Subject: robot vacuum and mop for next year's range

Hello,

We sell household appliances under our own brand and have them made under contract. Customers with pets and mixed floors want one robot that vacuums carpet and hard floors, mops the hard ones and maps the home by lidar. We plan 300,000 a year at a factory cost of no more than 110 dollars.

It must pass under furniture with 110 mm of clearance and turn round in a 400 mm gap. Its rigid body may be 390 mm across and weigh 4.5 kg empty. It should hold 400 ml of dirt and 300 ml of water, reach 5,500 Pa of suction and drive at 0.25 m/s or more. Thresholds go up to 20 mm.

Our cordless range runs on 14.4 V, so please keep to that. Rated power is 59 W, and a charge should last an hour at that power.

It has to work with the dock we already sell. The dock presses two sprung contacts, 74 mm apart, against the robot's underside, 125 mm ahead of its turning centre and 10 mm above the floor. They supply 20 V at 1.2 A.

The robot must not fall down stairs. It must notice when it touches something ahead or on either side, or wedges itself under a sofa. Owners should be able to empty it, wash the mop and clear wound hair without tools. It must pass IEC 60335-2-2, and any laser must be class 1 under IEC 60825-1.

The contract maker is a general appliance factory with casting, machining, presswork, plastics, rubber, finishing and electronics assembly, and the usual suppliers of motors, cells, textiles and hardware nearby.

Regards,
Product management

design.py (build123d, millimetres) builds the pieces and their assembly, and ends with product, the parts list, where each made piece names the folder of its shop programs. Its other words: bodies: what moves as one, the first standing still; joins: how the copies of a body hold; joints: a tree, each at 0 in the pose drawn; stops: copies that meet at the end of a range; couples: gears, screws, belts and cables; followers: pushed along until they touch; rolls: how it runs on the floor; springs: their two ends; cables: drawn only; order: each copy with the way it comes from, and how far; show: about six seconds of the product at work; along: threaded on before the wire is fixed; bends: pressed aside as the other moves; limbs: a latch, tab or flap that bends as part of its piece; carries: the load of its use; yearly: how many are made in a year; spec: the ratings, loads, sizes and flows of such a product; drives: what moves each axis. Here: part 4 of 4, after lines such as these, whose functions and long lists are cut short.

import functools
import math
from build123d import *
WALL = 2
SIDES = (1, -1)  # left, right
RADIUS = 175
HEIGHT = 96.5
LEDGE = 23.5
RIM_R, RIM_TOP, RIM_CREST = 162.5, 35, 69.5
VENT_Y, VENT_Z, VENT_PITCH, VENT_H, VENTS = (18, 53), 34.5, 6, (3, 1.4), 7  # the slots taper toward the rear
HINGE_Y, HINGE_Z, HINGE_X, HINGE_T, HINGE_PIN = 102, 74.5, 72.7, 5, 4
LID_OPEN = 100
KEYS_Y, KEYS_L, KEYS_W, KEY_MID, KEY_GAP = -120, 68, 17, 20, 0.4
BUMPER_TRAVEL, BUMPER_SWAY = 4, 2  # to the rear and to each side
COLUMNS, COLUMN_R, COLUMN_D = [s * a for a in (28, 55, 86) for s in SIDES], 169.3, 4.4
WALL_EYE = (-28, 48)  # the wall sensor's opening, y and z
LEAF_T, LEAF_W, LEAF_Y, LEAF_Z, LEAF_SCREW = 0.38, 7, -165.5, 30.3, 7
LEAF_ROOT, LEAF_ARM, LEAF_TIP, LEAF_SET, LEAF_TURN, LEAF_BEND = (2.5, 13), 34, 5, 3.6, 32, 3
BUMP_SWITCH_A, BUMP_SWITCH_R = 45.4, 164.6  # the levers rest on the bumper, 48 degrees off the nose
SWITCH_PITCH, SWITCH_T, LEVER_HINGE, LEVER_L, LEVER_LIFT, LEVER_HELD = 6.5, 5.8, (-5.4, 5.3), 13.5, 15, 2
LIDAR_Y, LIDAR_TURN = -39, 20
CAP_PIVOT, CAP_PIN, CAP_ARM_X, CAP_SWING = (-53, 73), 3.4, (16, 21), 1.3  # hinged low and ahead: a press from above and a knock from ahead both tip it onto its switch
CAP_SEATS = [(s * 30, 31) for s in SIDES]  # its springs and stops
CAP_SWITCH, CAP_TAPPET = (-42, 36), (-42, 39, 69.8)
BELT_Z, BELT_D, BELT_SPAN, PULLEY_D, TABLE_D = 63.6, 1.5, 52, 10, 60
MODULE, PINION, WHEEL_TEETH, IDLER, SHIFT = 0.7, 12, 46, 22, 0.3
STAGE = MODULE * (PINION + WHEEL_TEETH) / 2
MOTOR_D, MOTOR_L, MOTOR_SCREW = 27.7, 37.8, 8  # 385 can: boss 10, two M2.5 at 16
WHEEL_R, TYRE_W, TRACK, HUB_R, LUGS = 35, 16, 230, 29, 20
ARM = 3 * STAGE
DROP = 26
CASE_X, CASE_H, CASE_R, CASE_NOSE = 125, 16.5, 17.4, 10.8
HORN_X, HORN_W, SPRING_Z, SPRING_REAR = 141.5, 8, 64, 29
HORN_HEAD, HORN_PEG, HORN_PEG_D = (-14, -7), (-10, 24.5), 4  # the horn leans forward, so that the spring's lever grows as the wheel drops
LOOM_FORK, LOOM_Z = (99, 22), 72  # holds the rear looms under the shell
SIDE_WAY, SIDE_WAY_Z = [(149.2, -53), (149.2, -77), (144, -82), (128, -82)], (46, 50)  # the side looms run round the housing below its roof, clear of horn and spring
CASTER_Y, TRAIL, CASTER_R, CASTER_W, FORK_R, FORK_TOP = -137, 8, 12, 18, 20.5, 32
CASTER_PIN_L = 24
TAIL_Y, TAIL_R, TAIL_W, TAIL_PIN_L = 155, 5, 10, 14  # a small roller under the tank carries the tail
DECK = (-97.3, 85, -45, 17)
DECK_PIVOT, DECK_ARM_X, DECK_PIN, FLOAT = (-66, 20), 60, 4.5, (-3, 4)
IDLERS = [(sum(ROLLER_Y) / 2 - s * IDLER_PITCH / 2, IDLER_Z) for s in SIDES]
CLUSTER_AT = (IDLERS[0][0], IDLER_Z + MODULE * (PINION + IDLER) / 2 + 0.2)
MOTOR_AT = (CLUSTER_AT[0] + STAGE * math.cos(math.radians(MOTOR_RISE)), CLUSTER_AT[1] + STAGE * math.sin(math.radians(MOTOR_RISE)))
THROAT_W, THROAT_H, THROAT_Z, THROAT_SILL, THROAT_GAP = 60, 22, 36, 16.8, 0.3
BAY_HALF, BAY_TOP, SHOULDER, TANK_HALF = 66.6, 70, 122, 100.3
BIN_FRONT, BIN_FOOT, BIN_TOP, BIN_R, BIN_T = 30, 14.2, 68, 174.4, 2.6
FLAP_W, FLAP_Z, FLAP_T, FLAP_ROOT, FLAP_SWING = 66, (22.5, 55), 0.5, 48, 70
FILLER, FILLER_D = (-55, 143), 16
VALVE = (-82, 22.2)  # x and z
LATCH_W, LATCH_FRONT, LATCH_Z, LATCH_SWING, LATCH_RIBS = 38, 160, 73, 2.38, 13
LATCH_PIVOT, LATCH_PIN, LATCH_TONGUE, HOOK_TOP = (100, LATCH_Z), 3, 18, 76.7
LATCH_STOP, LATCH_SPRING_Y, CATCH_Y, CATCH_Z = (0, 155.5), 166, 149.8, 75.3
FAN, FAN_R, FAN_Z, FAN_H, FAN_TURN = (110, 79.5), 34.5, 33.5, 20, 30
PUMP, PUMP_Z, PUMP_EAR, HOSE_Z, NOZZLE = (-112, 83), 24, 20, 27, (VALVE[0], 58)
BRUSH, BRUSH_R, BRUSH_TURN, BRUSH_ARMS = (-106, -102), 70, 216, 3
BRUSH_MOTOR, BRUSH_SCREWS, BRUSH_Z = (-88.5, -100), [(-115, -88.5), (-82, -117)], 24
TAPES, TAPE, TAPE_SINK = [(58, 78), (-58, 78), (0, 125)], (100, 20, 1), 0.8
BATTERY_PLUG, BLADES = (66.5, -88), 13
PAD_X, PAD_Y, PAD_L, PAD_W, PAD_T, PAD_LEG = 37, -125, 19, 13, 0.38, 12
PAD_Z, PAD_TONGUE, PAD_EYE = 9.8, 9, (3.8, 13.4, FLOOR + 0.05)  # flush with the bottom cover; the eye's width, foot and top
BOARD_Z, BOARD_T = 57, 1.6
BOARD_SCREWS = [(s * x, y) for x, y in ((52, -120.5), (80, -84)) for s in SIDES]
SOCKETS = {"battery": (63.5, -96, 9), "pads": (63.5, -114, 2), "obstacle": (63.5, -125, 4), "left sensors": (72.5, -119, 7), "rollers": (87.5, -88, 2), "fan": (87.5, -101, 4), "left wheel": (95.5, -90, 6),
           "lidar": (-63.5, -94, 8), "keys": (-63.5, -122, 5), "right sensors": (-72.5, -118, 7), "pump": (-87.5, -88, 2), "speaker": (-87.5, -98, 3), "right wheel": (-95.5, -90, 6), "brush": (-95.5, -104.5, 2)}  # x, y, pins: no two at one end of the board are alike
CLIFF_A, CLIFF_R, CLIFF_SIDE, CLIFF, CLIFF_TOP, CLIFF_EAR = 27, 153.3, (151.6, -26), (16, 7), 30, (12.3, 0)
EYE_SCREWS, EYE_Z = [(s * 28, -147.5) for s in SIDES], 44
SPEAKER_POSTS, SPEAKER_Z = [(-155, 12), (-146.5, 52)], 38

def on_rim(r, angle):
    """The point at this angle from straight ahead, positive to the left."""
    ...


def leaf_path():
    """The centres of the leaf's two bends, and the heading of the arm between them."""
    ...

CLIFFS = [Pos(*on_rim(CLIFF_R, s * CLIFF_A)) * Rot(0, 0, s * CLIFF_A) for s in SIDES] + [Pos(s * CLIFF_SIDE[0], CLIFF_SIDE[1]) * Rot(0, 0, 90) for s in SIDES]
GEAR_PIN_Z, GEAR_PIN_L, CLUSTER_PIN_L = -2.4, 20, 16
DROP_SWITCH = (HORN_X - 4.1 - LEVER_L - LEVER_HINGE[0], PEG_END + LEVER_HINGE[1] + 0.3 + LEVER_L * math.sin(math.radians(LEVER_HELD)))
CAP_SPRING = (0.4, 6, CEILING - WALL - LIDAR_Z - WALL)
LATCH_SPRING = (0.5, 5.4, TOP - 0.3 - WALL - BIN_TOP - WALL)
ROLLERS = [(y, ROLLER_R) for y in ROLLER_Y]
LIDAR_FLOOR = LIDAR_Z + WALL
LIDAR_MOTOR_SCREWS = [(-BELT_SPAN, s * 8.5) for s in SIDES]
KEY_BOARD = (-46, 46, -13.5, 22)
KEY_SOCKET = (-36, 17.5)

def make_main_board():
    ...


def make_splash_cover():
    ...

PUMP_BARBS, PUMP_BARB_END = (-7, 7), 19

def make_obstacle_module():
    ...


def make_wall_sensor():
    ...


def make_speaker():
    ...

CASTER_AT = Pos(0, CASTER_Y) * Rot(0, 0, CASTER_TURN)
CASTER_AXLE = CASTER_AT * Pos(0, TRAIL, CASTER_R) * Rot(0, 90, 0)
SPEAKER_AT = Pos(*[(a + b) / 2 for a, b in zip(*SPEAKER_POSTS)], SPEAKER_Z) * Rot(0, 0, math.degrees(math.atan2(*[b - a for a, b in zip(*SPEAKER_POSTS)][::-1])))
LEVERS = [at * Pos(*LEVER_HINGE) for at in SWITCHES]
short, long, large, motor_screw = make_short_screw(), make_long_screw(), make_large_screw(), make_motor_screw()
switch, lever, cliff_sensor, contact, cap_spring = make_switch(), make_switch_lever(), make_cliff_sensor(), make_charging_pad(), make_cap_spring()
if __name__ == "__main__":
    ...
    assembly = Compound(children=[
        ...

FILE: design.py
        *[Pos(s * PAD_X, PAD_Y, PAD_Z) * contact for s in SIDES],  # Charging pad
        Pos(0, 0, BOARD_Z) * make_main_board(),  # Main board-1
        Pos() * make_splash_cover(),  # Splash cover-1
        *[Pos(*at, BOARD_Z + BOARD_T + (1.2 if k < 2 else 0)) * long for k, at in enumerate(BOARD_SCREWS)],  # Board screw
        *[Pos(0, 0, CLIFF_TOP) * at * cliff_sensor for at in CLIFFS],  # Cliff sensor
        *[at * Pos(*CLIFF_EAR, CLIFF_TOP + WALL) * short for at in CLIFFS],  # Cliff screw
        Pos() * make_obstacle_module(),  # Obstacle module-1
        *[Pos(*at, EYE_Z + WALL) * short for at in EYE_SCREWS],  # Module screw
        Pos() * make_wall_sensor(),  # Wall sensor-1
        SPEAKER_AT * make_speaker(),  # Speaker-1
        *[Pos(*at, SPEAKER_Z + WALL) * short for at in SPEAKER_POSTS],  # Speaker screw
    ])


# Pieces
def made(name, material="ABS", finish="black plastic", **more):
    return {name: {"folder": name.lower().replace(" ", "_"), "material": material, "finish": finish, **more}}


def bought(name, sold_as, grams, material="ABS", finish="black plastic", **more):
    return {name: {"bought": sold_as, "material": material, "finish": finish, "grams": grams, **more}}


def tapped(d, pitch, places, start, end):
    return [{"male": False, "d": d, "pitch": pitch, "from": [*at, start], "to": [*at, end]} for at in places]


def self_cutting(d, pitch, start, length):
    return [{"male": True, "d": d, "pitch": -pitch, "from": [0, 0, -start], "to": [0, 0, -length]}]


WHITE, GREY, SMOKE = "white plastic", "light grey plastic", "#0c0c0e plastic"
WHEEL_MOTOR = "brushed DC motor 385, 12 V, 9500 rpm, with Hall encoder and a flatted, knurled shaft"
ROLLER_MOTOR = "brushed DC motor 385 with flux ring, 12 V 12 W, 9500 rpm, with a flatted, knurled shaft"
LIDAR_MOTOR = "flat brushed DC motor 24 x 12, 5 V 0.4 W, 2400 rpm"
BLOWER = "brushless motor with suction fan, scroll and driver, 14.4 V 40 W, 32000 rpm"  # 92 m/s at the impeller's rim: 5500 Pa shut off
GEARMOTOR = "side brush gear motor 40:1, 12 V 2 W, 330 rpm, with a grooved 6 mm square"
WATER_PUMP = "peristaltic pump with gear motor, 5 V 0.6 W, 5 ml/min"
MICROSWITCH = "detector microswitch 13 x 6 with long leaf lever, 0.2 N, switches 1.5 mm in from free, 30 V 0.1 A"
COUPLER = "contactless rotary coupler 15 mm: rotary transformer with its driver and infrared data link, 5 V 1.5 W"
STEEL = {"material": "steel", "finish": "zinc steel"}
MOTOR_THREADS = tapped(2.5, 0.45, [(0, s * MOTOR_SCREW) for s in SIDES], 0, -3.5)
PIECES = {}
for entry in [
    *[made(name, finish=WHITE) for name in ("Top shell", "Lid", "Bumper", "Mop plate")], made("Turret cap", "PC-ABS", WHITE),
    *[made(name, "PC", "light grey plastic") for name in ("Bin tub", "Bin cover", "Bin hatch")],
    *[made(name, finish=GREY) for name in ("Chassis", "Intake cover", "Bottom cover", "Bumper strip", "Roller guard", "Latch")],
    *[made(name) for name in ("Gear case", "Wheel hub", "Left wheel housing", "Right wheel housing", "Roller deck", "Drive plug", "Idle plug",
                              "Roller core", "Fan clamp", "Exhaust duct", "Lidar base", "Turntable")],
    *[made(name, "acetal (POM)", WHITE) for name in ("Cluster gear", "Output gear", "Idler gear", "Roller gear", "Pinion", "Bearing block", "Caster fork")],
    *[made(name, "PA6-GF30") for name in ("Left gear cover", "Right gear cover")], *[made(name, "PA6") for name in ("Roller gear case", "Roller gear cover")],
    made("Turret ring", finish="chrome"), made("Hinge arm", "PC", WHITE), made("Middle key", "PC", WHITE), made("End key", "PC", WHITE), made("Sensor window", "PC", SMOKE), made("Lidar hood", "PC", SMOKE),
    made("Caster roller", "PA6"), made("Tail roller", "PA6"), made("Splash cover", "PP", "clear"),
    made("Tyre", "TPE", "black rubber"), made("Roller sleeve", "TPE", "#d9482b plastic"), made("Side brush", "TPU", "black rubber"), made("Throat seal", "rubber EPDM", "black rubber"),
    made("Key mat", "silicone", WHITE), made("Filler plug", "silicone", GREY), made("Inlet flap", "rubber EPDM", "black rubber"), made("Felt seal", "felt", "light grey felt"),
    *[made(name, "foam", "black rubber") for name in ("Fan ring", "Exhaust foam", "Hatch gasket", "Filter gasket", "Inlet gasket")],
    made("Mop cloth", "felt", "light grey felt"),
    made("Axle", "stainless steel 304", "stainless steel"), made("Caster stem", "stainless steel 304", "stainless steel"), made("Lidar pulley", "brass C360", "brass"),
    made("Hinge retainer", "stainless spring steel 301", "stainless steel"), made("Charging pad", "brass C260", "nickel"), made("Bumper spring", "stainless spring steel 301", "stainless steel", flexible=True),
    made("Wheel spring", "spring steel", "steel"), made("Cap spring", "spring steel", "steel"), made("Latch spring", "stainless steel 304", "stainless steel"),
    made("Main board", "FR4", "green plastic"), made("Key board", "FR4", "green plastic"),
    {f"{name} screw": {"bought": "TAPPING 2.2x6.5"} for name in ("Cliff", "Key board", "Strip", "Spring", "Gear case", "Deck", "Gearmotor", "Duct", "Pump", "Head", "Module", "Speaker")},
    {f"{name} screw": {"bought": "TAPPING 2.2x8"} for name in ("Lidar", "Board")}, {f"{name} screw": {"bought": "TAPPING 2.9x9.5"} for name in ("Shell", "Housing", "Fan")},
    {"Motor screw": {"bought": "ISO7045 M2.5x5"}, "Lidar motor screw": {"bought": "ISO7045 M2x4"}},  # both with a locking patch
    {"Retainer screw": {"bought": "TAPPING 2.9x8"}, "Stem clip": {"bought": "DIN6799 4"}, "Coupling nut": {"bought": "ISO4032 M5"}},
    {f"{name} pin": {"bought": f"ISO2338 3x{length}"} for name, length in (("Gear", GEAR_PIN_L), ("Cluster", CLUSTER_PIN_L), ("Caster", CASTER_PIN_L), ("Tail", TAIL_PIN_L))},
    *[bought(f"{name} pin", f"steel pin 3 x {length}, knurled at one end", round(0.055 * length, 2), "steel", "steel") for name, length in (("Idler", 10), ("Roller", 16))],
    bought("Switch screw", "pan-head screw for plastics 2 x 10", 0.25, **STEEL, threads=self_cutting(2, 0.9, 0, 10)),
    {"Inner ring": {"bought": "BEARING 6804"}, "Outer ring": {"bought": "BEARING 6804"}},
    bought("Cover screw", "countersunk screw for plastics 2.9 x 9.5", 0.5, **STEEL, threads=self_cutting(2.9, 1.3, 1.6, 9.5)),
    bought("Latch screw", "washer-head screw for plastics 2.2 x 5", 0.4, **STEEL, threads=self_cutting(2.2, 1, 0, 5)),
    bought("Cap screw", "washer-head screw for plastics 2.2 x 4.5, head 10", 0.7, **STEEL, threads=self_cutting(2.2, 1, 0, 4.5)),
    bought("Lid magnet", "neodymium disc magnet 6 x 1.5, N35", 0.3, "steel", "nickel"), bought("Hook tape", "self-adhesive moulded hook tape 20 wide, 100 long", 0.6, "PA6", WHITE, flexible=True),
    bought("Drive bush", "sintered bronze bush 10 x 13 x 3", 1.1, "sintered bronze SINT-A50, oil-soaked", "bronze"),
    bought("Axle bush", "sintered bronze bush 5 x 9 x 5", 1.45, "sintered bronze SINT-A50, oil-soaked", "bronze"),
    bought("Roller bush", "sintered bronze bush 3 x 6 x 4", 0.55, "sintered bronze SINT-A50, oil-soaked", "bronze"),
    bought("Wheel motor", WHEEL_MOTOR, 86, **STEEL, threads=MOTOR_THREADS), bought("Wheel motor shaft", WHEEL_MOTOR, 0.5, **STEEL),
    bought("Roller motor", ROLLER_MOTOR, 90, **STEEL, threads=MOTOR_THREADS), bought("Roller motor shaft", ROLLER_MOTOR, 0.5, **STEEL),
    bought("Lidar motor", LIDAR_MOTOR, 21.6, **STEEL, threads=tapped(2, 0.4, [(0, y) for _, y in LIDAR_MOTOR_SCREWS], 0, -3.5)), bought("Lidar motor shaft", LIDAR_MOTOR, 0.3, **STEEL),
    bought("Fan scroll", BLOWER, 45, "PBT-GF30"), bought("Fan motor", BLOWER, 70, **STEEL), bought("Fan impeller", BLOWER, 35, "PBT-GF30"),
    bought("Brush gearmotor", GEARMOTOR, 65), bought("Brush output", GEARMOTOR, 3, "acetal (POM)", WHITE),
    bought("Pump", WATER_PUMP, 48, "PP", WHITE), bought("Pump rotor", WATER_PUMP, 3, "acetal (POM)", WHITE),
    bought("Tank valve", "silicone grommet check valve for a 9 mm hole, opened by a 4 mm spigot", 1, "silicone", WHITE),
    bought("Tank coupling", "bulkhead spigot 4 mm, M5, with barb for 3 mm hose", 0.5, "acetal (POM)", WHITE, threads=[{"male": True, "d": 5, "pitch": 0.8, "from": [0, 0, -2], "to": [0, 0, -9]}]),
    bought("Drip nozzle", "silicone grommet elbow for a 4 mm hole and 3 mm hose", 0.5, "silicone", WHITE),
    bought("Filter", "washable pleated filter cassette E11, 84 x 46 x 18, with slanted rim", 20, "ABS", WHITE),
    bought("Battery plug", "snap-in battery blade connector, 5 ways at 2.5, two blades a pole, 14 A", 1, "PA6"),
    bought("Battery", "lithium-ion battery pack 14.4 V 5200 mAh, 8 cells 18650, with protection board, thermistor and blade socket", 410, "PVC", "blue plastic"),
    bought("Switch", MICROSWITCH, 0.6, "PBT-GF30"), bought("Switch lever", MICROSWITCH, 0.1, "stainless spring steel 301", "stainless steel", flexible=True),
    bought("Key switch", "sealed surface-mount key switch 6 x 6, 4.3 high, 24 V 50 mA", 0.25, "PA6"),
    bought("Cliff sensor", "infrared cliff sensor 5 V 20 mA", 3, "PC"), bought("Wall sensor", "infrared wall distance sensor 5 V 30 mA", 6, "PC"),
    bought("Obstacle module", "structured-light obstacle sensor with dock receiver, 5 V 1.5 W, class 1", 28, "PC"), bought("Speaker", "boxed speaker 8 ohm 1 W", 14),
    bought("Ranging head", "laser triangulation ranging head with encoder input, 5 V 1 W, class 1", 32, "PC"), bought("Light barrier", "slotted photo-interrupter, 3 mm gap, to solder on", 0.3, "PC"),
    bought("Coupler stator", COUPLER, 4), bought("Coupler rotor", COUPLER, 3),
    bought("Lidar belt", "round drive belt 1.5 mm, endless, 215 long", 0.5, "polyurethane", "black rubber", flexible=True),
]:
    PIECES.update(entry)


def copies(name, *numbers):
    return [f"{name}-{k}" for k in numbers]


def first(name, count):
    return copies(name, *range(1, count + 1))


def one(*names):
    return [f"{name}-1" for name in names]


def hinge(name, on, at, axis, **more):
    return {"name": name, "type": "hinge", "on": on, "moves": name, "at": list(at), "axis": list(axis), **more}


def slide(name, on, at, axis, travel, **more):
    return {"name": name, "type": "slide", "on": on, "moves": name, "at": list(at), "axis": list(axis), "range": [0, travel], **more}


def geared(follows, drive, ratio, follower, driver):
    return {"follows": follows, "drive": drive, "ratio": ratio, "between": [follower, driver]}


def put(pieces, way=None, travel=40, **more):
    step = {"put": pieces if isinstance(pieces, list) else [pieces], **more}
    return {**step, "from": list(way), "travel": travel} if way else step


UP, DOWN, LEFT, RIGHT, AHEAD, BEHIND = (0, 0, 1), (0, 0, -1), (1, 0, 0), (-1, 0, 0), (0, -1, 0), (0, 1, 0)
STAGE_RATIO = WHEEL_TEETH / PINION
BODIES, JOINS, JOINTS, STOPS, COUPLES, SPRINGS, BENDS, FOLLOWERS, DRIVES, GROUPS = {"chassis": one("Chassis")}, [], [], [], [], [], [], [], [], []

# Wheel modules
for n, (side, s) in enumerate(zip(("left", "right"), SIDES), 1):
    case, motor, rotor, motor_pinion, out_gear, wheel_axle, wheel_hub, wheel_tyre, spring = (
        f"{name}-{n}" for name in ("Gear case", "Wheel motor", "Wheel motor shaft", "Pinion", "Output gear", "Axle", "Wheel hub", "Tyre", "Wheel spring"))
    cover, housing = one(f"{side.title()} gear cover", f"{side.title()} wheel housing")
    clusters, pins, bushes, motor_screws = (copies(name, 2 * n - 1, 2 * n) for name in ("Cluster gear", "Gear pin", "Axle bush", "Motor screw"))
    case_screws = copies("Gear case screw", *range(4 * n - 3, 4 * n + 1))
    arm, train = f"{side} arm", [f"{side} {name}" for name in ("motor", "first gear", "second gear", "wheel")]
    outside, inside = (s, 0, 0), (-s, 0, 0)
    BODIES.update({arm: [case, cover, motor, *pins, *bushes, *motor_screws, *case_screws], train[0]: [rotor, motor_pinion], train[1]: clusters[:1], train[2]: clusters[1:],
                   train[3]: [out_gear, wheel_axle, wheel_hub, wheel_tyre]})
    JOINS += [[piece, case, "press"] for piece in pins + bushes] + [[motor_pinion, rotor, "press"], [out_gear, wheel_axle, "press"], [wheel_hub, wheel_axle, "press"], [wheel_tyre, wheel_hub, "overmould"]]
    JOINTS.append(hinge(arm, "chassis", (s * CASE_X, -ARM, WHEEL_R), RIGHT, range=[0, DROP], lifted=True, after={"side brush": 50}))
    JOINTS += [hinge(name, arm, (s * CASE_X, k * STAGE - ARM, WHEEL_R), LEFT) for k, name in enumerate(train)]
    STOPS += [{"joint": arm, "at": 0, "between": [case, housing]}, {"joint": arm, "at": DROP, "between": [cover, housing]}]
    wheels = [motor_pinion, *clusters, out_gear]
    COUPLES += [geared(train[k], train[k + 1], -STAGE_RATIO, wheels[k], wheels[k + 1]) for k in (2, 1, 0)]
    SPRINGS.append({"copy": spring, "from": [arm, [s * HORN_X, HORN_HEAD[1] - ARM, SPRING_Z]], "to": ["chassis", [s * HORN_X, SPRING_REAR, SPRING_Z]]})
    BENDS.append([f"Switch lever-{n + 2}", cover])
    feeler, leaf_at = f"{side} feeler", LEVERS[n - 1]
    BODIES[feeler] = [f"Switch lever-{n}"]
    JOINTS.append(hinge(feeler, "chassis", leaf_at.position, -leaf_at.z_axis.direction, range=[0, LEVER_LIFT], flexes=f"Switch lever-{n}"))
    FOLLOWERS.append({"joint": feeler, "between": [f"Switch lever-{n}", "Bumper-1"], "toward": -1})
    knee_x, knee_y = leaf_path()[1]
    SPRINGS.append({"copy": f"Bumper spring-{n}", "from": ["chassis", [s * LEAF_SCREW, LEAF_Y, LEAF_Z]], "to": ["bumper", [s * knee_x, LEAF_Y + knee_y - LEAF_BEND, LEAF_Z]]})
    DRIVES.append({"joint": train[3], "by": [motor, rotor], "rated": 0.2, "peak": 0.8, "speed": 490, "brake": False})
    GROUPS += [{"group": train[3], "steps": [put(wheel_hub), put(wheel_tyre, in_place="poured"), put(wheel_axle, outside)]},  # the tyre is injected round the hub
               {"group": arm, "steps": [put(case), put(bushes[0], outside), put(bushes[1], inside), put([motor, rotor], inside), put(motor_screws, outside), put(motor_pinion, outside),
                                        put(pins, outside), put(clusters[0], outside), put(clusters[1], outside), put("@" + train[3], inside), put(out_gear, outside),
                                        put(cover, outside), put(case_screws, outside)]}]

# Caster
BODIES.update({"caster": one("Caster fork", "Caster stem", "Stem clip", "Caster pin"), "caster roller": one("Caster roller")})
JOINS += [[*one("Caster stem", "Caster fork"), "press"], [*one("Caster pin", "Caster fork"), "snap"], [*one("Stem clip", "Caster stem"), "snap"]]
CASTER_WAY = [round(v) for v in CASTER_AXLE.z_axis.direction]
JOINTS += [hinge("caster", "chassis", (0, CASTER_Y, FORK_TOP), UP), hinge("caster roller", "caster", CASTER_AXLE.position, CASTER_WAY)]
GROUPS += [{"group": "caster roller", "steps": [put("Caster roller-1"), put("Caster pin-1", CASTER_WAY)]},
           {"group": "caster", "steps": [put("Caster fork-1"), put("Caster stem-1", UP), put("@caster roller", DOWN)]}]

# Roller deck
ROLLER_NAMES, IDLER_NAMES = ("front roller", "rear roller"), ("front idler", "rear idler")
BODIES.update({"deck": one("Roller deck", "Roller guard", "Roller gear case", "Roller gear cover", "Roller motor", "Cluster pin", "Bearing block")
               + first("Deck screw", 5) + first("Idler pin", 2) + first("Roller bush", 2) + first("Drive bush", 2) + copies("Motor screw", 5, 6),
               "roller motor": ["Roller motor shaft-1", "Pinion-3"], "roller cluster": ["Cluster gear-5"]})
JOINTS += [hinge("deck", "chassis", (0, *DECK_PIVOT), LEFT, range=list(FLOAT), holds_by="load", lifted=True),  # the floor carries it; it hangs below 0 only over a dip or when lifted
           hinge("roller cluster", "deck", (DECK[1], *CLUSTER_AT), LEFT), hinge("roller motor", "deck", (DECK[1], *MOTOR_AT), LEFT)]
STOPS += [{"joint": "deck", "at": FLOAT[0], "between": one("Roller deck", "Bottom cover")}, {"joint": "deck", "at": FLOAT[1], "between": one("Roller deck", "Lidar base")}]
JOINS += [["Pinion-3", "Roller motor shaft-1", "press"], [*one("Cluster pin", "Roller gear case"), "press"], [*one("Roller guard", "Roller deck"), "snap"]]
for n, (roller, idler_name) in enumerate(zip(ROLLER_NAMES, IDLER_NAMES), 1):
    tube, rubber, square, plug, pin, socket, felt = (f"{name}-{n}" for name in ("Roller core", "Roller sleeve", "Drive plug", "Idle plug", "Roller pin", "Roller gear", "Felt seal"))
    BODIES.update({roller: [tube, rubber, square, plug, pin, socket, felt], idler_name: [f"Idler gear-{n}"]})
    JOINTS += [hinge(roller, "deck", (0, *ROLLERS[n - 1]), LEFT), hinge(idler_name, "deck", (DECK[1], *IDLERS[n - 1]), LEFT)]
    JOINS += [[rubber, tube, "overmould"], [square, tube, "glue"], [plug, tube, "glue"], [pin, plug, "press"], [f"Idler pin-{n}", "Roller gear case-1", "press"], [f"Roller bush-{n}", "Bearing block-1", "press"],
              [f"Drive bush-{n}", "Roller gear case-1", "press"], [felt, square, "glue"]]
    GROUPS.append({"group": roller, "steps": [put(tube), put(rubber, in_place="poured"), put(square, LEFT), put(felt, LEFT), put(plug, RIGHT), put(pin, RIGHT)]})  # the sleeve is injected round the core
COUPLES += [geared("front idler", "front roller", -1, "Idler gear-1", "Roller gear-1"), geared("rear idler", "front idler", -1, "Idler gear-2", "Idler gear-1"),
            geared("rear roller", "rear idler", -1, "Roller gear-2", "Idler gear-2"), geared("roller cluster", "front idler", -IDLER / PINION, "Cluster gear-5", "Idler gear-1"),
            geared("roller motor", "roller cluster", -STAGE_RATIO, "Pinion-3", "Cluster gear-5")]
DRIVES.append({"joint": "front roller", "by": one("Roller motor", "Roller motor shaft"), "rated": 0.045, "peak": 0.15, "speed": 6900, "brake": False})
GROUPS += [{"group": "deck", "steps": [put("Roller gear case-1"), put(one("Roller motor", "Roller motor shaft"), RIGHT), put(copies("Motor screw", 5, 6), LEFT), put("Pinion-3", LEFT),
                                       put(first("Drive bush", 2) + one("Cluster pin"), LEFT), put("Roller deck-1", RIGHT, 200), put(first("Deck screw", 2), LEFT), put(first("Idler pin", 2), LEFT),
                                       put(first("Roller gear", 2), LEFT), put("Idler gear-1", LEFT), put("Idler gear-2", LEFT), put("Cluster gear-5", LEFT),
                                       put("Roller gear cover-1", LEFT), put(copies("Deck screw", 3, 4, 5), LEFT)]},
           {"group": "rollers", "steps": [put("Bearing block-1"), put(first("Roller bush", 2), LEFT), put("@front roller", LEFT), put("@rear roller", LEFT)]}]

# Side brush, fan and pump
BODIES.update({"side brush": one("Brush output", "Side brush"), "fan": one("Fan impeller"), "pump": one("Pump rotor")})
JOINTS += [hinge("side brush", "chassis", (*BRUSH, BRUSH_Z), UP), hinge("fan", "chassis", (*FAN, FAN_Z + FAN_H), UP), hinge("pump", "chassis", (*PUMP, PUMP_Z), UP)]
DRIVES += [{"joint": "side brush", "by": one("Brush gearmotor", "Brush output"), "rated": 0.03, "peak": 0.1, "speed": 1980, "brake": False},
           {"joint": "fan", "by": one("Fan motor", "Fan impeller"), "rated": 0.008, "peak": 0.012, "speed": 192000, "brake": False},
           {"joint": "pump", "by": one("Pump", "Pump rotor"), "rated": 0.02, "peak": 0.05, "speed": 180, "brake": False}]
BENDS += [["Side brush-1", "Roller guard-1"], ["Side brush-1", "Tyre-2"]]  # only when the deck or the wheel hangs
JOINS += [[*one("Intake cover", "Chassis"), "weld"], [*one("Fan ring", "Chassis"), "glue"], [*one("Exhaust foam", "Exhaust duct"), "glue"], [*one("Throat seal", "Chassis"), "press"],
          [*one("Battery plug", "Chassis"), "snap"], [*one("Drip nozzle", "Chassis"), "press"], [*one("Mop plate", "Top shell"), "snap"], [*one("Side brush", "Brush output"), "snap"],
          *[[contact, "Chassis-1", "snap"] for contact in first("Charging pad", 2)],
          *[join for strip in first("Hook tape", len(TAPES)) for join in ([strip, "Mop plate-1", "glue"], ["Mop cloth-1", strip, "linked"])]]  # the cloth's loops hang in the hooks: it peels off for washing

# Lidar and its cap
BODIES.update({"lidar": one("Turntable", "Outer ring", "Ranging head", "Light barrier", "Lidar hood", "Coupler rotor") + first("Head screw", 2),
               "lidar motor": one("Lidar motor shaft", "Lidar pulley"), "cap": one("Turret cap")})
JOINTS += [hinge("lidar", "chassis", (0, LIDAR_Y, BELT_Z), UP), hinge("lidar motor", "chassis", (-BELT_SPAN, LIDAR_Y, BELT_Z), UP),
           hinge("cap", "chassis", (0, LIDAR_Y + CAP_PIVOT[0], CAP_PIVOT[1]), RIGHT, range=[0, CAP_SWING])]
COUPLES.append({"follows": "lidar motor", "drive": "lidar", "between": one("Lidar pulley", "Turntable"), "belt": "Lidar belt-1"})
DRIVES.append({"joint": "lidar", "by": one("Lidar motor", "Lidar motor shaft"), "rated": 0.002, "peak": 0.008, "speed": 1800, "brake": False})
STOPS += [{"joint": "cap", "at": 0, "between": one("Turret cap", "Top shell")}, {"joint": "cap", "at": CAP_SWING, "between": one("Turret cap", "Lidar base")}]
SPRINGS += [{"copy": f"Cap spring-{n}", "from": ["chassis", [x, y + LIDAR_Y, LIDAR_FLOOR]], "to": ["cap", [x, y + LIDAR_Y, LIDAR_FLOOR + CAP_SPRING[2]]]} for n, (x, y) in enumerate(CAP_SEATS, 1)]
BENDS.append(["Switch lever-5", "Turret cap-1"])
JOINS += [[*one(*pair), "glue"] for pair in (("Inner ring", "Lidar base"), ("Outer ring", "Turntable"), ("Coupler stator", "Lidar base"), ("Lidar hood", "Turntable"), ("Lidar pulley", "Lidar motor shaft"))]
JOINS += [["Switch-5", "Lidar base-1", "glue"], [*one("Light barrier", "Ranging head"), "solder"], [*one("Coupler rotor", "Ranging head"), "press"]]  # the rotor plugs into the head and is turned by its plug
GROUPS.append({"group": "head", "steps": [put("Ranging head-1"), put("Light barrier-1", DOWN)]})
GROUPS.append({"group": "lidar", "steps": [put("Lidar base-1"), put(one("Coupler stator", "Coupler rotor"), UP), put(one("Inner ring", "Outer ring"), UP), put("Turntable-1", UP),
                                           put("@head", UP), put(first("Head screw", 2), UP), put("Lidar hood-1", UP), put(one("Lidar motor", "Lidar motor shaft"), DOWN),
                                           put(first("Lidar motor screw", 2), UP), put("Lidar pulley-1", UP), put("Lidar belt-1", in_place="wound"), put(["Switch-5", "Switch lever-5"], UP)]})  # the belt is stretched on

# Top shell, lid, bumper
BODIES.update({"lid": one("Lid", "Turret ring", "Lid magnet") + first("Hinge arm", 2), "bumper": one("Bumper", "Sensor window", "Bumper strip") + first("Strip screw", len(COLUMNS))})
JOINTS += [hinge("lid", "chassis", (0, HINGE_Y, HINGE_Z), RIGHT, range=[0, LID_OPEN], holds_by="hand"), slide("bumper", "chassis", (0, -COLUMN_R, LEDGE), BEHIND, BUMPER_TRAVEL)]  # pushed from the side, it also sways and yaws in its V notches
STOPS += [{"joint": "lid", "at": 0, "between": one("Lid", "Top shell")}, {"joint": "lid", "at": LID_OPEN, "between": one("Hinge arm", "Top shell")},
          {"joint": "bumper", "at": 0, "between": one("Bumper strip", "Chassis")}, {"joint": "bumper", "at": BUMPER_TRAVEL, "between": one("Bumper", "Chassis")}]
JOINS += [[*one("Turret ring", "Lid"), "glue"], [*one("Lid magnet", "Lid"), "glue"], ["Lid magnet-2", "Top shell-1", "glue"],
          [*one("Sensor window", "Bumper"), "glue"], *[[arm, "Lid-1", "weld"] for arm in first("Hinge arm", 2)],
          *[[key, "Key mat-1", "press"] for key in one("Middle key") + first("End key", 2)], *[[switch, "Key board-1", "solder"] for switch in first("Key switch", 3)]]
GROUPS += [{"group": "keys", "steps": [put("Key board-1"), put(first("Key switch", 3), UP), put("Key mat-1", UP), put(one("Middle key") + first("End key", 2), UP)]},
           {"group": "lid", "steps": [put("Lid-1"), put("Lid magnet-1", DOWN), put("Turret ring-1", UP)]},
           {"group": "top", "steps": [put("Top shell-1"), put("@keys", DOWN), put(first("Key board screw", 2), DOWN), put(first("Hinge arm", 2), DOWN), put(first("Hinge retainer", 2), BEHIND, 20),
                                      put(first("Retainer screw", 2), DOWN), put("Turret cap-1", DOWN), put(first("Cap screw", 2), DOWN), put("Lid magnet-2", UP), put("@lid", UP)]},
           {"group": "bumper", "steps": [put("Bumper-1"), put("Sensor window-1", BEHIND)]},
           {"group": "duct", "steps": [put("Exhaust duct-1"), put("Exhaust foam-1", DOWN, 50)]}, {"group": "mop", "steps": [put("Mop plate-1"), put(first("Hook tape", len(TAPES)), DOWN), put("Mop cloth-1", DOWN)]}]

# Bin and tank
BODIES.update({"bin": one("Bin tub", "Bin cover", "Bin hatch", "Hatch gasket", "Filter", "Filter gasket", "Inlet gasket", "Inlet flap", "Filler plug", "Tank valve", "Latch spring", "Tail pin") + first("Latch screw", 3),
               "latch": one("Latch"), "tail roller": one("Tail roller")})
JOINTS += [slide("bin", "chassis", (0, SHOULDER, BIN_FOOT), BEHIND, RADIUS - BIN_FRONT, comes_out=True, after={"latch": LATCH_SWING}), hinge("latch", "bin", (0, *LATCH_PIVOT), RIGHT, range=[0, LATCH_SWING]),
           hinge("tail roller", "bin", (0, TAIL_Y, TAIL_R), LEFT)]
FLAP_Y = BIN_FRONT + BIN_T + FLAP_T
LIMBS = [{"name": "flap", "of": "Inlet flap-1", "box": [[-FLAP_W, BIN_FRONT, BIN_FOOT], [FLAP_W, FLAP_Y + 2, FLAP_ROOT]], "at": [0, FLAP_Y, FLAP_ROOT], "axis": list(LEFT), "range": [0, FLAP_SWING]}]
STOPS += [{"joint": "latch", "at": 0, "between": ["Latch-1", "Latch screw-3"]}, {"joint": "latch", "at": LATCH_SWING, "between": one("Latch", "Bin cover")}, {"joint": "bin", "at": 0, "between": one("Bin tub", "Chassis")}]
SPRINGS.append({"copy": "Latch spring-1", "from": ["bin", [0, LATCH_SPRING_Y, BIN_TOP + WALL]], "to": ["latch", [0, LATCH_SPRING_Y, BIN_TOP + WALL + LATCH_SPRING[2]]]})
JOINS += [[*one("Bin cover", "Bin tub"), "weld"], [*one("Bin hatch", "Bin cover"), "snap"], [*one("Hatch gasket", "Bin cover"), "glue"], [*one("Filter gasket", "Filter"), "glue"],
          [*one("Inlet gasket", "Bin tub"), "glue"], [*one("Filler plug", "Bin cover"), "press"], [*one("Tank valve", "Bin tub"), "press"], [*one("Inlet flap", "Bin tub"), "glue"], [*one("Tail pin", "Bin tub"), "snap"],
          [*one("Filter", "Bin tub"), "press"]]  # a slide fit by hand, which keeps the filter in while the bin is out
GROUPS.append({"group": "tail roller", "steps": [put("Tail roller-1"), put("Tail pin-1", LEFT)]})
GROUPS.append({"group": "bin", "steps": [put("Bin tub-1"), put("Tank valve-1", AHEAD), put("Inlet flap-1", path=[[0, 10, 0], [0, 0, 50]]), put("Bin cover-1", UP), put("@tail roller", DOWN),
                                         put("Filter-1", LEFT), put("Filter gasket-1", LEFT), put("Inlet gasket-1", AHEAD), put("Hatch gasket-1", UP),
                                         put("Bin hatch-1", UP), put("Filler plug-1", UP), put("Latch spring-1", UP), put("Latch-1", UP), put(first("Latch screw", 3), UP)]})

ORDER = GROUPS + [
    put("Chassis-1"), put("Intake cover-1", DOWN), put(first("Charging pad", 2), DOWN), put("@caster", DOWN, 50), put("Stem clip-1", [round(v) for v in -CASTER_AT.y_axis.direction], 15),
    put(first("Cliff sensor", 4), UP), put(first("Cliff screw", 4), UP), put("Battery plug-1", DOWN, 50), put("Tank coupling-1", BEHIND, 20), put("Coupling nut-1", AHEAD, 20), put("Drip nozzle-1", UP),
    put("@left arm", UP, 90), put("@right arm", UP, 90), put(one("Left wheel housing", "Right wheel housing"), UP, 60), put("Wall sensor-1", UP), put(first("Housing screw", 6), UP),
    *[put([f"Switch-{n}", f"Switch lever-{n}"], UP) for n in (1, 2, 3, 4)], put(first("Switch screw", 4), UP), put(first("Wheel spring", 2), UP),
    put(one("Brush gearmotor", "Brush output"), UP, 60), put(first("Gearmotor screw", 2), UP), put(one("Pump", "Pump rotor"), UP, 60), put(first("Pump screw", 2), UP),
    put("Speaker-1", UP), put(first("Speaker screw", 2), UP), put("Fan ring-1", UP), put(one("Fan scroll", "Fan impeller", "Fan motor"), UP, 50), put("Fan clamp-1", UP), put(first("Fan screw", 2), UP),
    put("@duct", UP, 50), put("Duct screw-1", UP), put("@deck", DOWN, 70), put("Throat seal-1", BEHIND),
    put("Obstacle module-1", UP), put(first("Module screw", 2), UP), put(first("Bumper spring", 2), AHEAD), put(first("Spring screw", 2), AHEAD),
    put("Main board-1", UP), put("Splash cover-1", UP), put(first("Board screw", 4), UP), put("@lidar", UP, 50), put(first("Lidar screw", 4), UP), put(first("Cap spring", 2), UP),
    put("@bin", BEHIND, 160),
    put("@top", UP, 80), put(first("Shell screw", 8), DOWN, 70), put("@bumper", UP, 70), put("Bumper strip-1", DOWN), put(first("Strip screw", len(COLUMNS)), DOWN),
    put("Battery-1", DOWN, 50), put("Bottom cover-1", DOWN), put(first("Cover screw", 6), DOWN),
    put("@rollers", path=[[-6.5, 0, 0], [0, 0, -40]]), put("Roller guard-1", DOWN), put("Side brush-1", DOWN),
    put("@mop", DOWN)]

# Looms and hoses
PLUG_Z = BOARD_Z + BOARD_T + 6


def run(d, finish, corners, body="chassis"):
    """A cable from a part on this body through these corners, each rounded to three and a half diameters."""
    points = [Vector(*at) for at in corners]
    ways = [(b - a).normalized() for a, b in zip(points, points[1:])]
    through = [(points[0], ways[0])]
    for at, before, after in zip(points[1:], ways, ways[1:]):
        reach = max(3.5 * d * math.tan(math.radians(before.get_angle(after)) / 2), d)
        through += [(at - before * reach, before), (at + after * reach, after)]
    through.append((points[-1], ways[-1]))
    through = [step for step, following in zip(through, through[1:] + [None]) if not following or (following[0] - step[0]).length > 1]
    return {"d": d, "finish": finish, "through": [["chassis" if k else body, [round(v, 2) for v in at], [round(v, 3) for v in way]] for k, (at, way) in enumerate(through)]}


def lead(socket, d, finish, corners, body="chassis", side=1, pin=1, beside=0.0):
    """A lead that comes down into its socket on the main board."""
    x, y, pins = SOCKETS[socket]
    y += pins + 1 - 2 * pin
    corners = [(side * (a + beside), b + beside, c + beside) for a, b, c in corners]
    return run(d, finish + " rubber", [*corners, (x, y, corners[-1][2]), (x, y, PLUG_Z)], body)


def loom(socket, d, finish, corners, body="chassis", side=1, apart=0.42, pins=None):
    return [lead(socket, d, colour, corners, body, side, pin, s * apart * d) for s, colour, pin in zip(SIDES, (finish, "black"), pins or (1, SOCKETS[socket][2]))]

CABLES = [
    *loom("battery", 1.8, "red", [(BATTERY_PLUG[0], BATTERY_PLUG[1] + BLADES / 2, 54.6), (BATTERY_PLUG[0], -70, 54.6), (BATTERY_PLUG[0], -70, 72.6)], apart=0.55),
    lead("pads", 1.6, "red", [(46.3, PAD_Y, 21), (46.3, PAD_Y, 42), (53, -144, 42), (53, -144, 73.5)]),
    lead("pads", 1.6, "black", [(-46.3, PAD_Y, 21), (-46.3, PAD_Y, 50), (46, PAD_Y - 3, 50), (57, -144, 50), (57, -144, 73.5)], pin=2),
    *loom("obstacle", 1.2, "white", [(12, -152, 53), (12, -135, 53), (52, -135, 53), (64, -141, 53), (64, -141, 71)], pins=(1, 2)),
    *loom("rollers", 1.4, "red", [(44, -12.4, 47.9), (44, -26, 47.9), (70, -44, 54), (87.5, -62, 72)], "deck"),
    *loom("fan", 1.8, "yellow", [(95.6, 71.2, 61.5), (95.6, 71.2, LOOM_Z), (LOOM_FORK[0], 40, LOOM_Z), (LOOM_FORK[0], -60, LOOM_Z)], pins=(1, 2)),
    *loom("lidar", 1, "red", [(-52, -47.1, 44.8), (-52, -58, 44.8), (-62, -68, 44.8), (-62, -68, 71)], pins=(8, 5)),
    *loom("lidar", 1.2, "white", [(0, LIDAR_Y, 53), (0, LIDAR_Y, 45), (0, -59, 45), (-42, -59, 45), (-55, -68, 45), (-55, -68, 73)], pins=(1, 2)),
    *loom("lidar", 1, "blue", [(CAP_SWITCH[0], LIDAR_Y + CAP_SWITCH[1], 56.5), (CAP_SWITCH[0], LIDAR_Y + CAP_SWITCH[1], 49), (-71, -20, 49), (-71, -60, 49), (-71, -60, 71)], pins=(6, 7)),
    *loom("keys", 1, "white", [(KEY_SOCKET[0], KEYS_Y + KEY_BOARD[3] - 1, 71), (KEY_SOCKET[0], -90, 71), (-55, -90, 71), (-55, -108, 71)]),
    *loom("pump", 1.2, "blue", [(-106, PUMP[1], 67), (-106, PUMP[1], 73.4), (1.2 - LOOM_FORK[0], 40, 73.4), (1.2 - LOOM_FORK[0], -60, 73.4)]),
    *loom("speaker", 1, "red", [(-148.3, 43.8, 60), (-LOOM_FORK[0] - 1, 50, 62), (-LOOM_FORK[0] - 1, 32, LOOM_Z - 1), (-LOOM_FORK[0] - 1, -60, LOOM_Z - 1)]),
    *loom("brush", 1, "red", [(-89.8, -108, 50.5), (-108, -104.5, 50.5), (-108, -104.5, 71)]),
    *loom("right sensors", 1, "yellow", [(-155.4, WALL_EYE[0], 54), (-155.4, WALL_EYE[0], 65), *[(-x, y, SIDE_WAY_Z[1]) for x, y in SIDE_WAY], (-119, -93, 73.5)], pins=(1, 2)),
    run(3, "clear", [(VALVE[0], SHOULDER - 15, VALVE[1]), (VALVE[0], PUMP[1] + PUMP_BARBS[1], HOSE_Z), (PUMP[0] + PUMP_BARB_END, PUMP[1] + PUMP_BARBS[1], HOSE_Z)]),
    run(3, "clear", [(PUMP[0] + PUMP_BARB_END, PUMP[1] + PUMP_BARBS[0], HOSE_Z), (VALVE[0], PUMP[1] + PUMP_BARBS[0], HOSE_Z), (VALVE[0], NOZZLE[1] + 7, HOSE_Z)])]
for side, s in zip(("left", "right"), SIDES):
    front_cliff, bump = on_rim(CLIFF_R, CLIFF_A), [on_rim(BUMP_SWITCH_R - inward, BUMP_SWITCH_A) for inward in (5, 12)]
    CABLES += [
        *loom(f"{side} wheel", 1.4, "red", [(81.6, -ARM - 9.5, WHEEL_R + 6), (81.6, -ARM - 9.5, 72.5)], f"{side} arm", s, pins=(1, 2)),
        *loom(f"{side} sensors", 1, "white", [(*front_cliff, CLIFF_TOP + 5), (*front_cliff, 72)], side=s, pins=(1, 2)),
        *loom(f"{side} sensors", 1, "blue", [(*bump[0], RIM_TOP + SWITCH_T / 2), (*bump[1], RIM_TOP + SWITCH_T / 2), (*bump[1], 70.5)], side=s, pins=(5, 2)),
        *loom(f"{side} sensors", 1, "white", [(CLIFF_SIDE[0], -35.5, 32.5), (CLIFF_SIDE[0], -44, 32.5), (CLIFF_SIDE[0], -44, SIDE_WAY_Z[0]), *[(*at, SIDE_WAY_Z[0]) for at in SIDE_WAY], (106, -101, 72)], side=s, pins=(1, 2)),
        *loom(f"{side} sensors", 1, "blue", [(DROP_SWITCH[0], DROP_SWITCH[1] + 5, 60.2), (DROP_SWITCH[0], -42, 60.2), (DROP_SWITCH[0], -42, 69), (112, -103, 70.5)], side=s, pins=(6, 2))]

product = {
    "name": "Robot vacuum and mop with lidar",
    "yearly": 300000,
    "pieces": PIECES, "bodies": BODIES, "joins": JOINS, "joints": JOINTS, "stops": STOPS, "couples": COUPLES, "springs": SPRINGS, "bends": BENDS, "limbs": LIMBS, "followers": FOLLOWERS, "drives": DRIVES, "order": ORDER,
    # Rails: battery 14.4 V, 4.1 A running and 10.3 A with every drive at its limit, behind a 12 A fuse (14 A blade connector, four 3 A pins a pole, thermistor) and the main switch, a MOSFET.
    #   The power key turns it on and the controller holds it; switched off, the pack gives 40 microamperes.
    #   Dock 20 V, 1.2 A (two pad leads): it feeds the charger chip (1 A to 16.8 V, with pre-charge and cut-off, without the controller) and, through a diode, the 3.3 V rail, so a flat robot starts on its dock.
    #   3.3 V, 2 A from a step-down converter: controller, mapping processor, gyroscope, encoders. 5 V, 3 A from a second one, which the controller turns off in standby: sensors, lidar, pump, amplifier.
    # Wheel motors: a DRV8872 bridge each, limited to 1.9 A; their Hall encoders go to the controller's timers (left and right wheel looms).
    # Roller motor: a DRV8874 bridge of 0.2 ohm, limited to 2.3 A; side brush: a DRV8872 bridge, limited to 0.5 A (their own looms).
    #   Each bridge's shunt, or the DRV8874's own current signal, goes to an analogue input: a jam stops that drive.
    # Fan: 14.4 V, 2.8 A, its own driver, speed command and speed signal (fan loom). Pump and lidar motor (5 V): a low-side MOSFET and a diode each. Speaker: a class D amplifier.
    # Ranging head: 5 V and serial data through the contactless coupler to the mapping processor. Its light barrier reads the code ring, so each range has its bearing, and the controller trims the motor to 300 rpm.
    # Cap switch: an input (lidar looms). Obstacle module: 5 V and serial data to the mapping processor (obstacle loom).
    # Cliff sensors and wall sensor: 5 V and an analogue input each; bumper and wheel-drop switches: an input each (sensor looms). Keys: three inputs (key loom).
    # There are no brakes and no stop button: a key, a cliff, a wheel that hangs by more than 23 or overcurrent switches the bridges off.
    "cables": CABLES,
    "rolls": {"along": list(AHEAD), "wheels": [["left wheel", "Tyre-1"], ["right wheel", "Tyre-2"], ["caster roller", "Caster roller-1"], ["tail roller", "Tail roller-1"]]},
    "carries": [{"on": ["Bin tub-1"], "newtons": 4.5}],  # a full tank and a full bin
    "show": [{"move": {"lidar": 360, "fan": -720}, "seconds": 1, "steady": True},
             {"move": {"roll": 300, "lidar": 1440, "fan": -2880, "side brush": 1080, "front roller": 1440, "pump": 360}, "seconds": 3, "steady": True},
             {"move": {"bumper": BUMPER_TRAVEL}, "seconds": 0.3}, {"move": {"bumper": 0, "roll": 220, "lidar": 1800}, "seconds": 1},
             {"move": {"lid": LID_OPEN}, "seconds": 1}, {"move": {"lid": 0}, "seconds": 1}],
    "spec": {"size": [353, 350, HEIGHT], "grams": 3700, "volts": 14.4, "watts": 59,
             "flows": [{"of": "air", "bar": 0.055, "in": [0, 5, THROAT_Z], "out": [158, sum(VENT_Y) / 2, 50], "open": {"flap": FLAP_SWING}, "bore": 12},
                       {"of": "water", "bar": 0, "in": [FILLER[0], FILLER[1], 40], "out": [VALVE[0], SHOULDER - 14, VALVE[1]], "bore": 1.5}]},
}
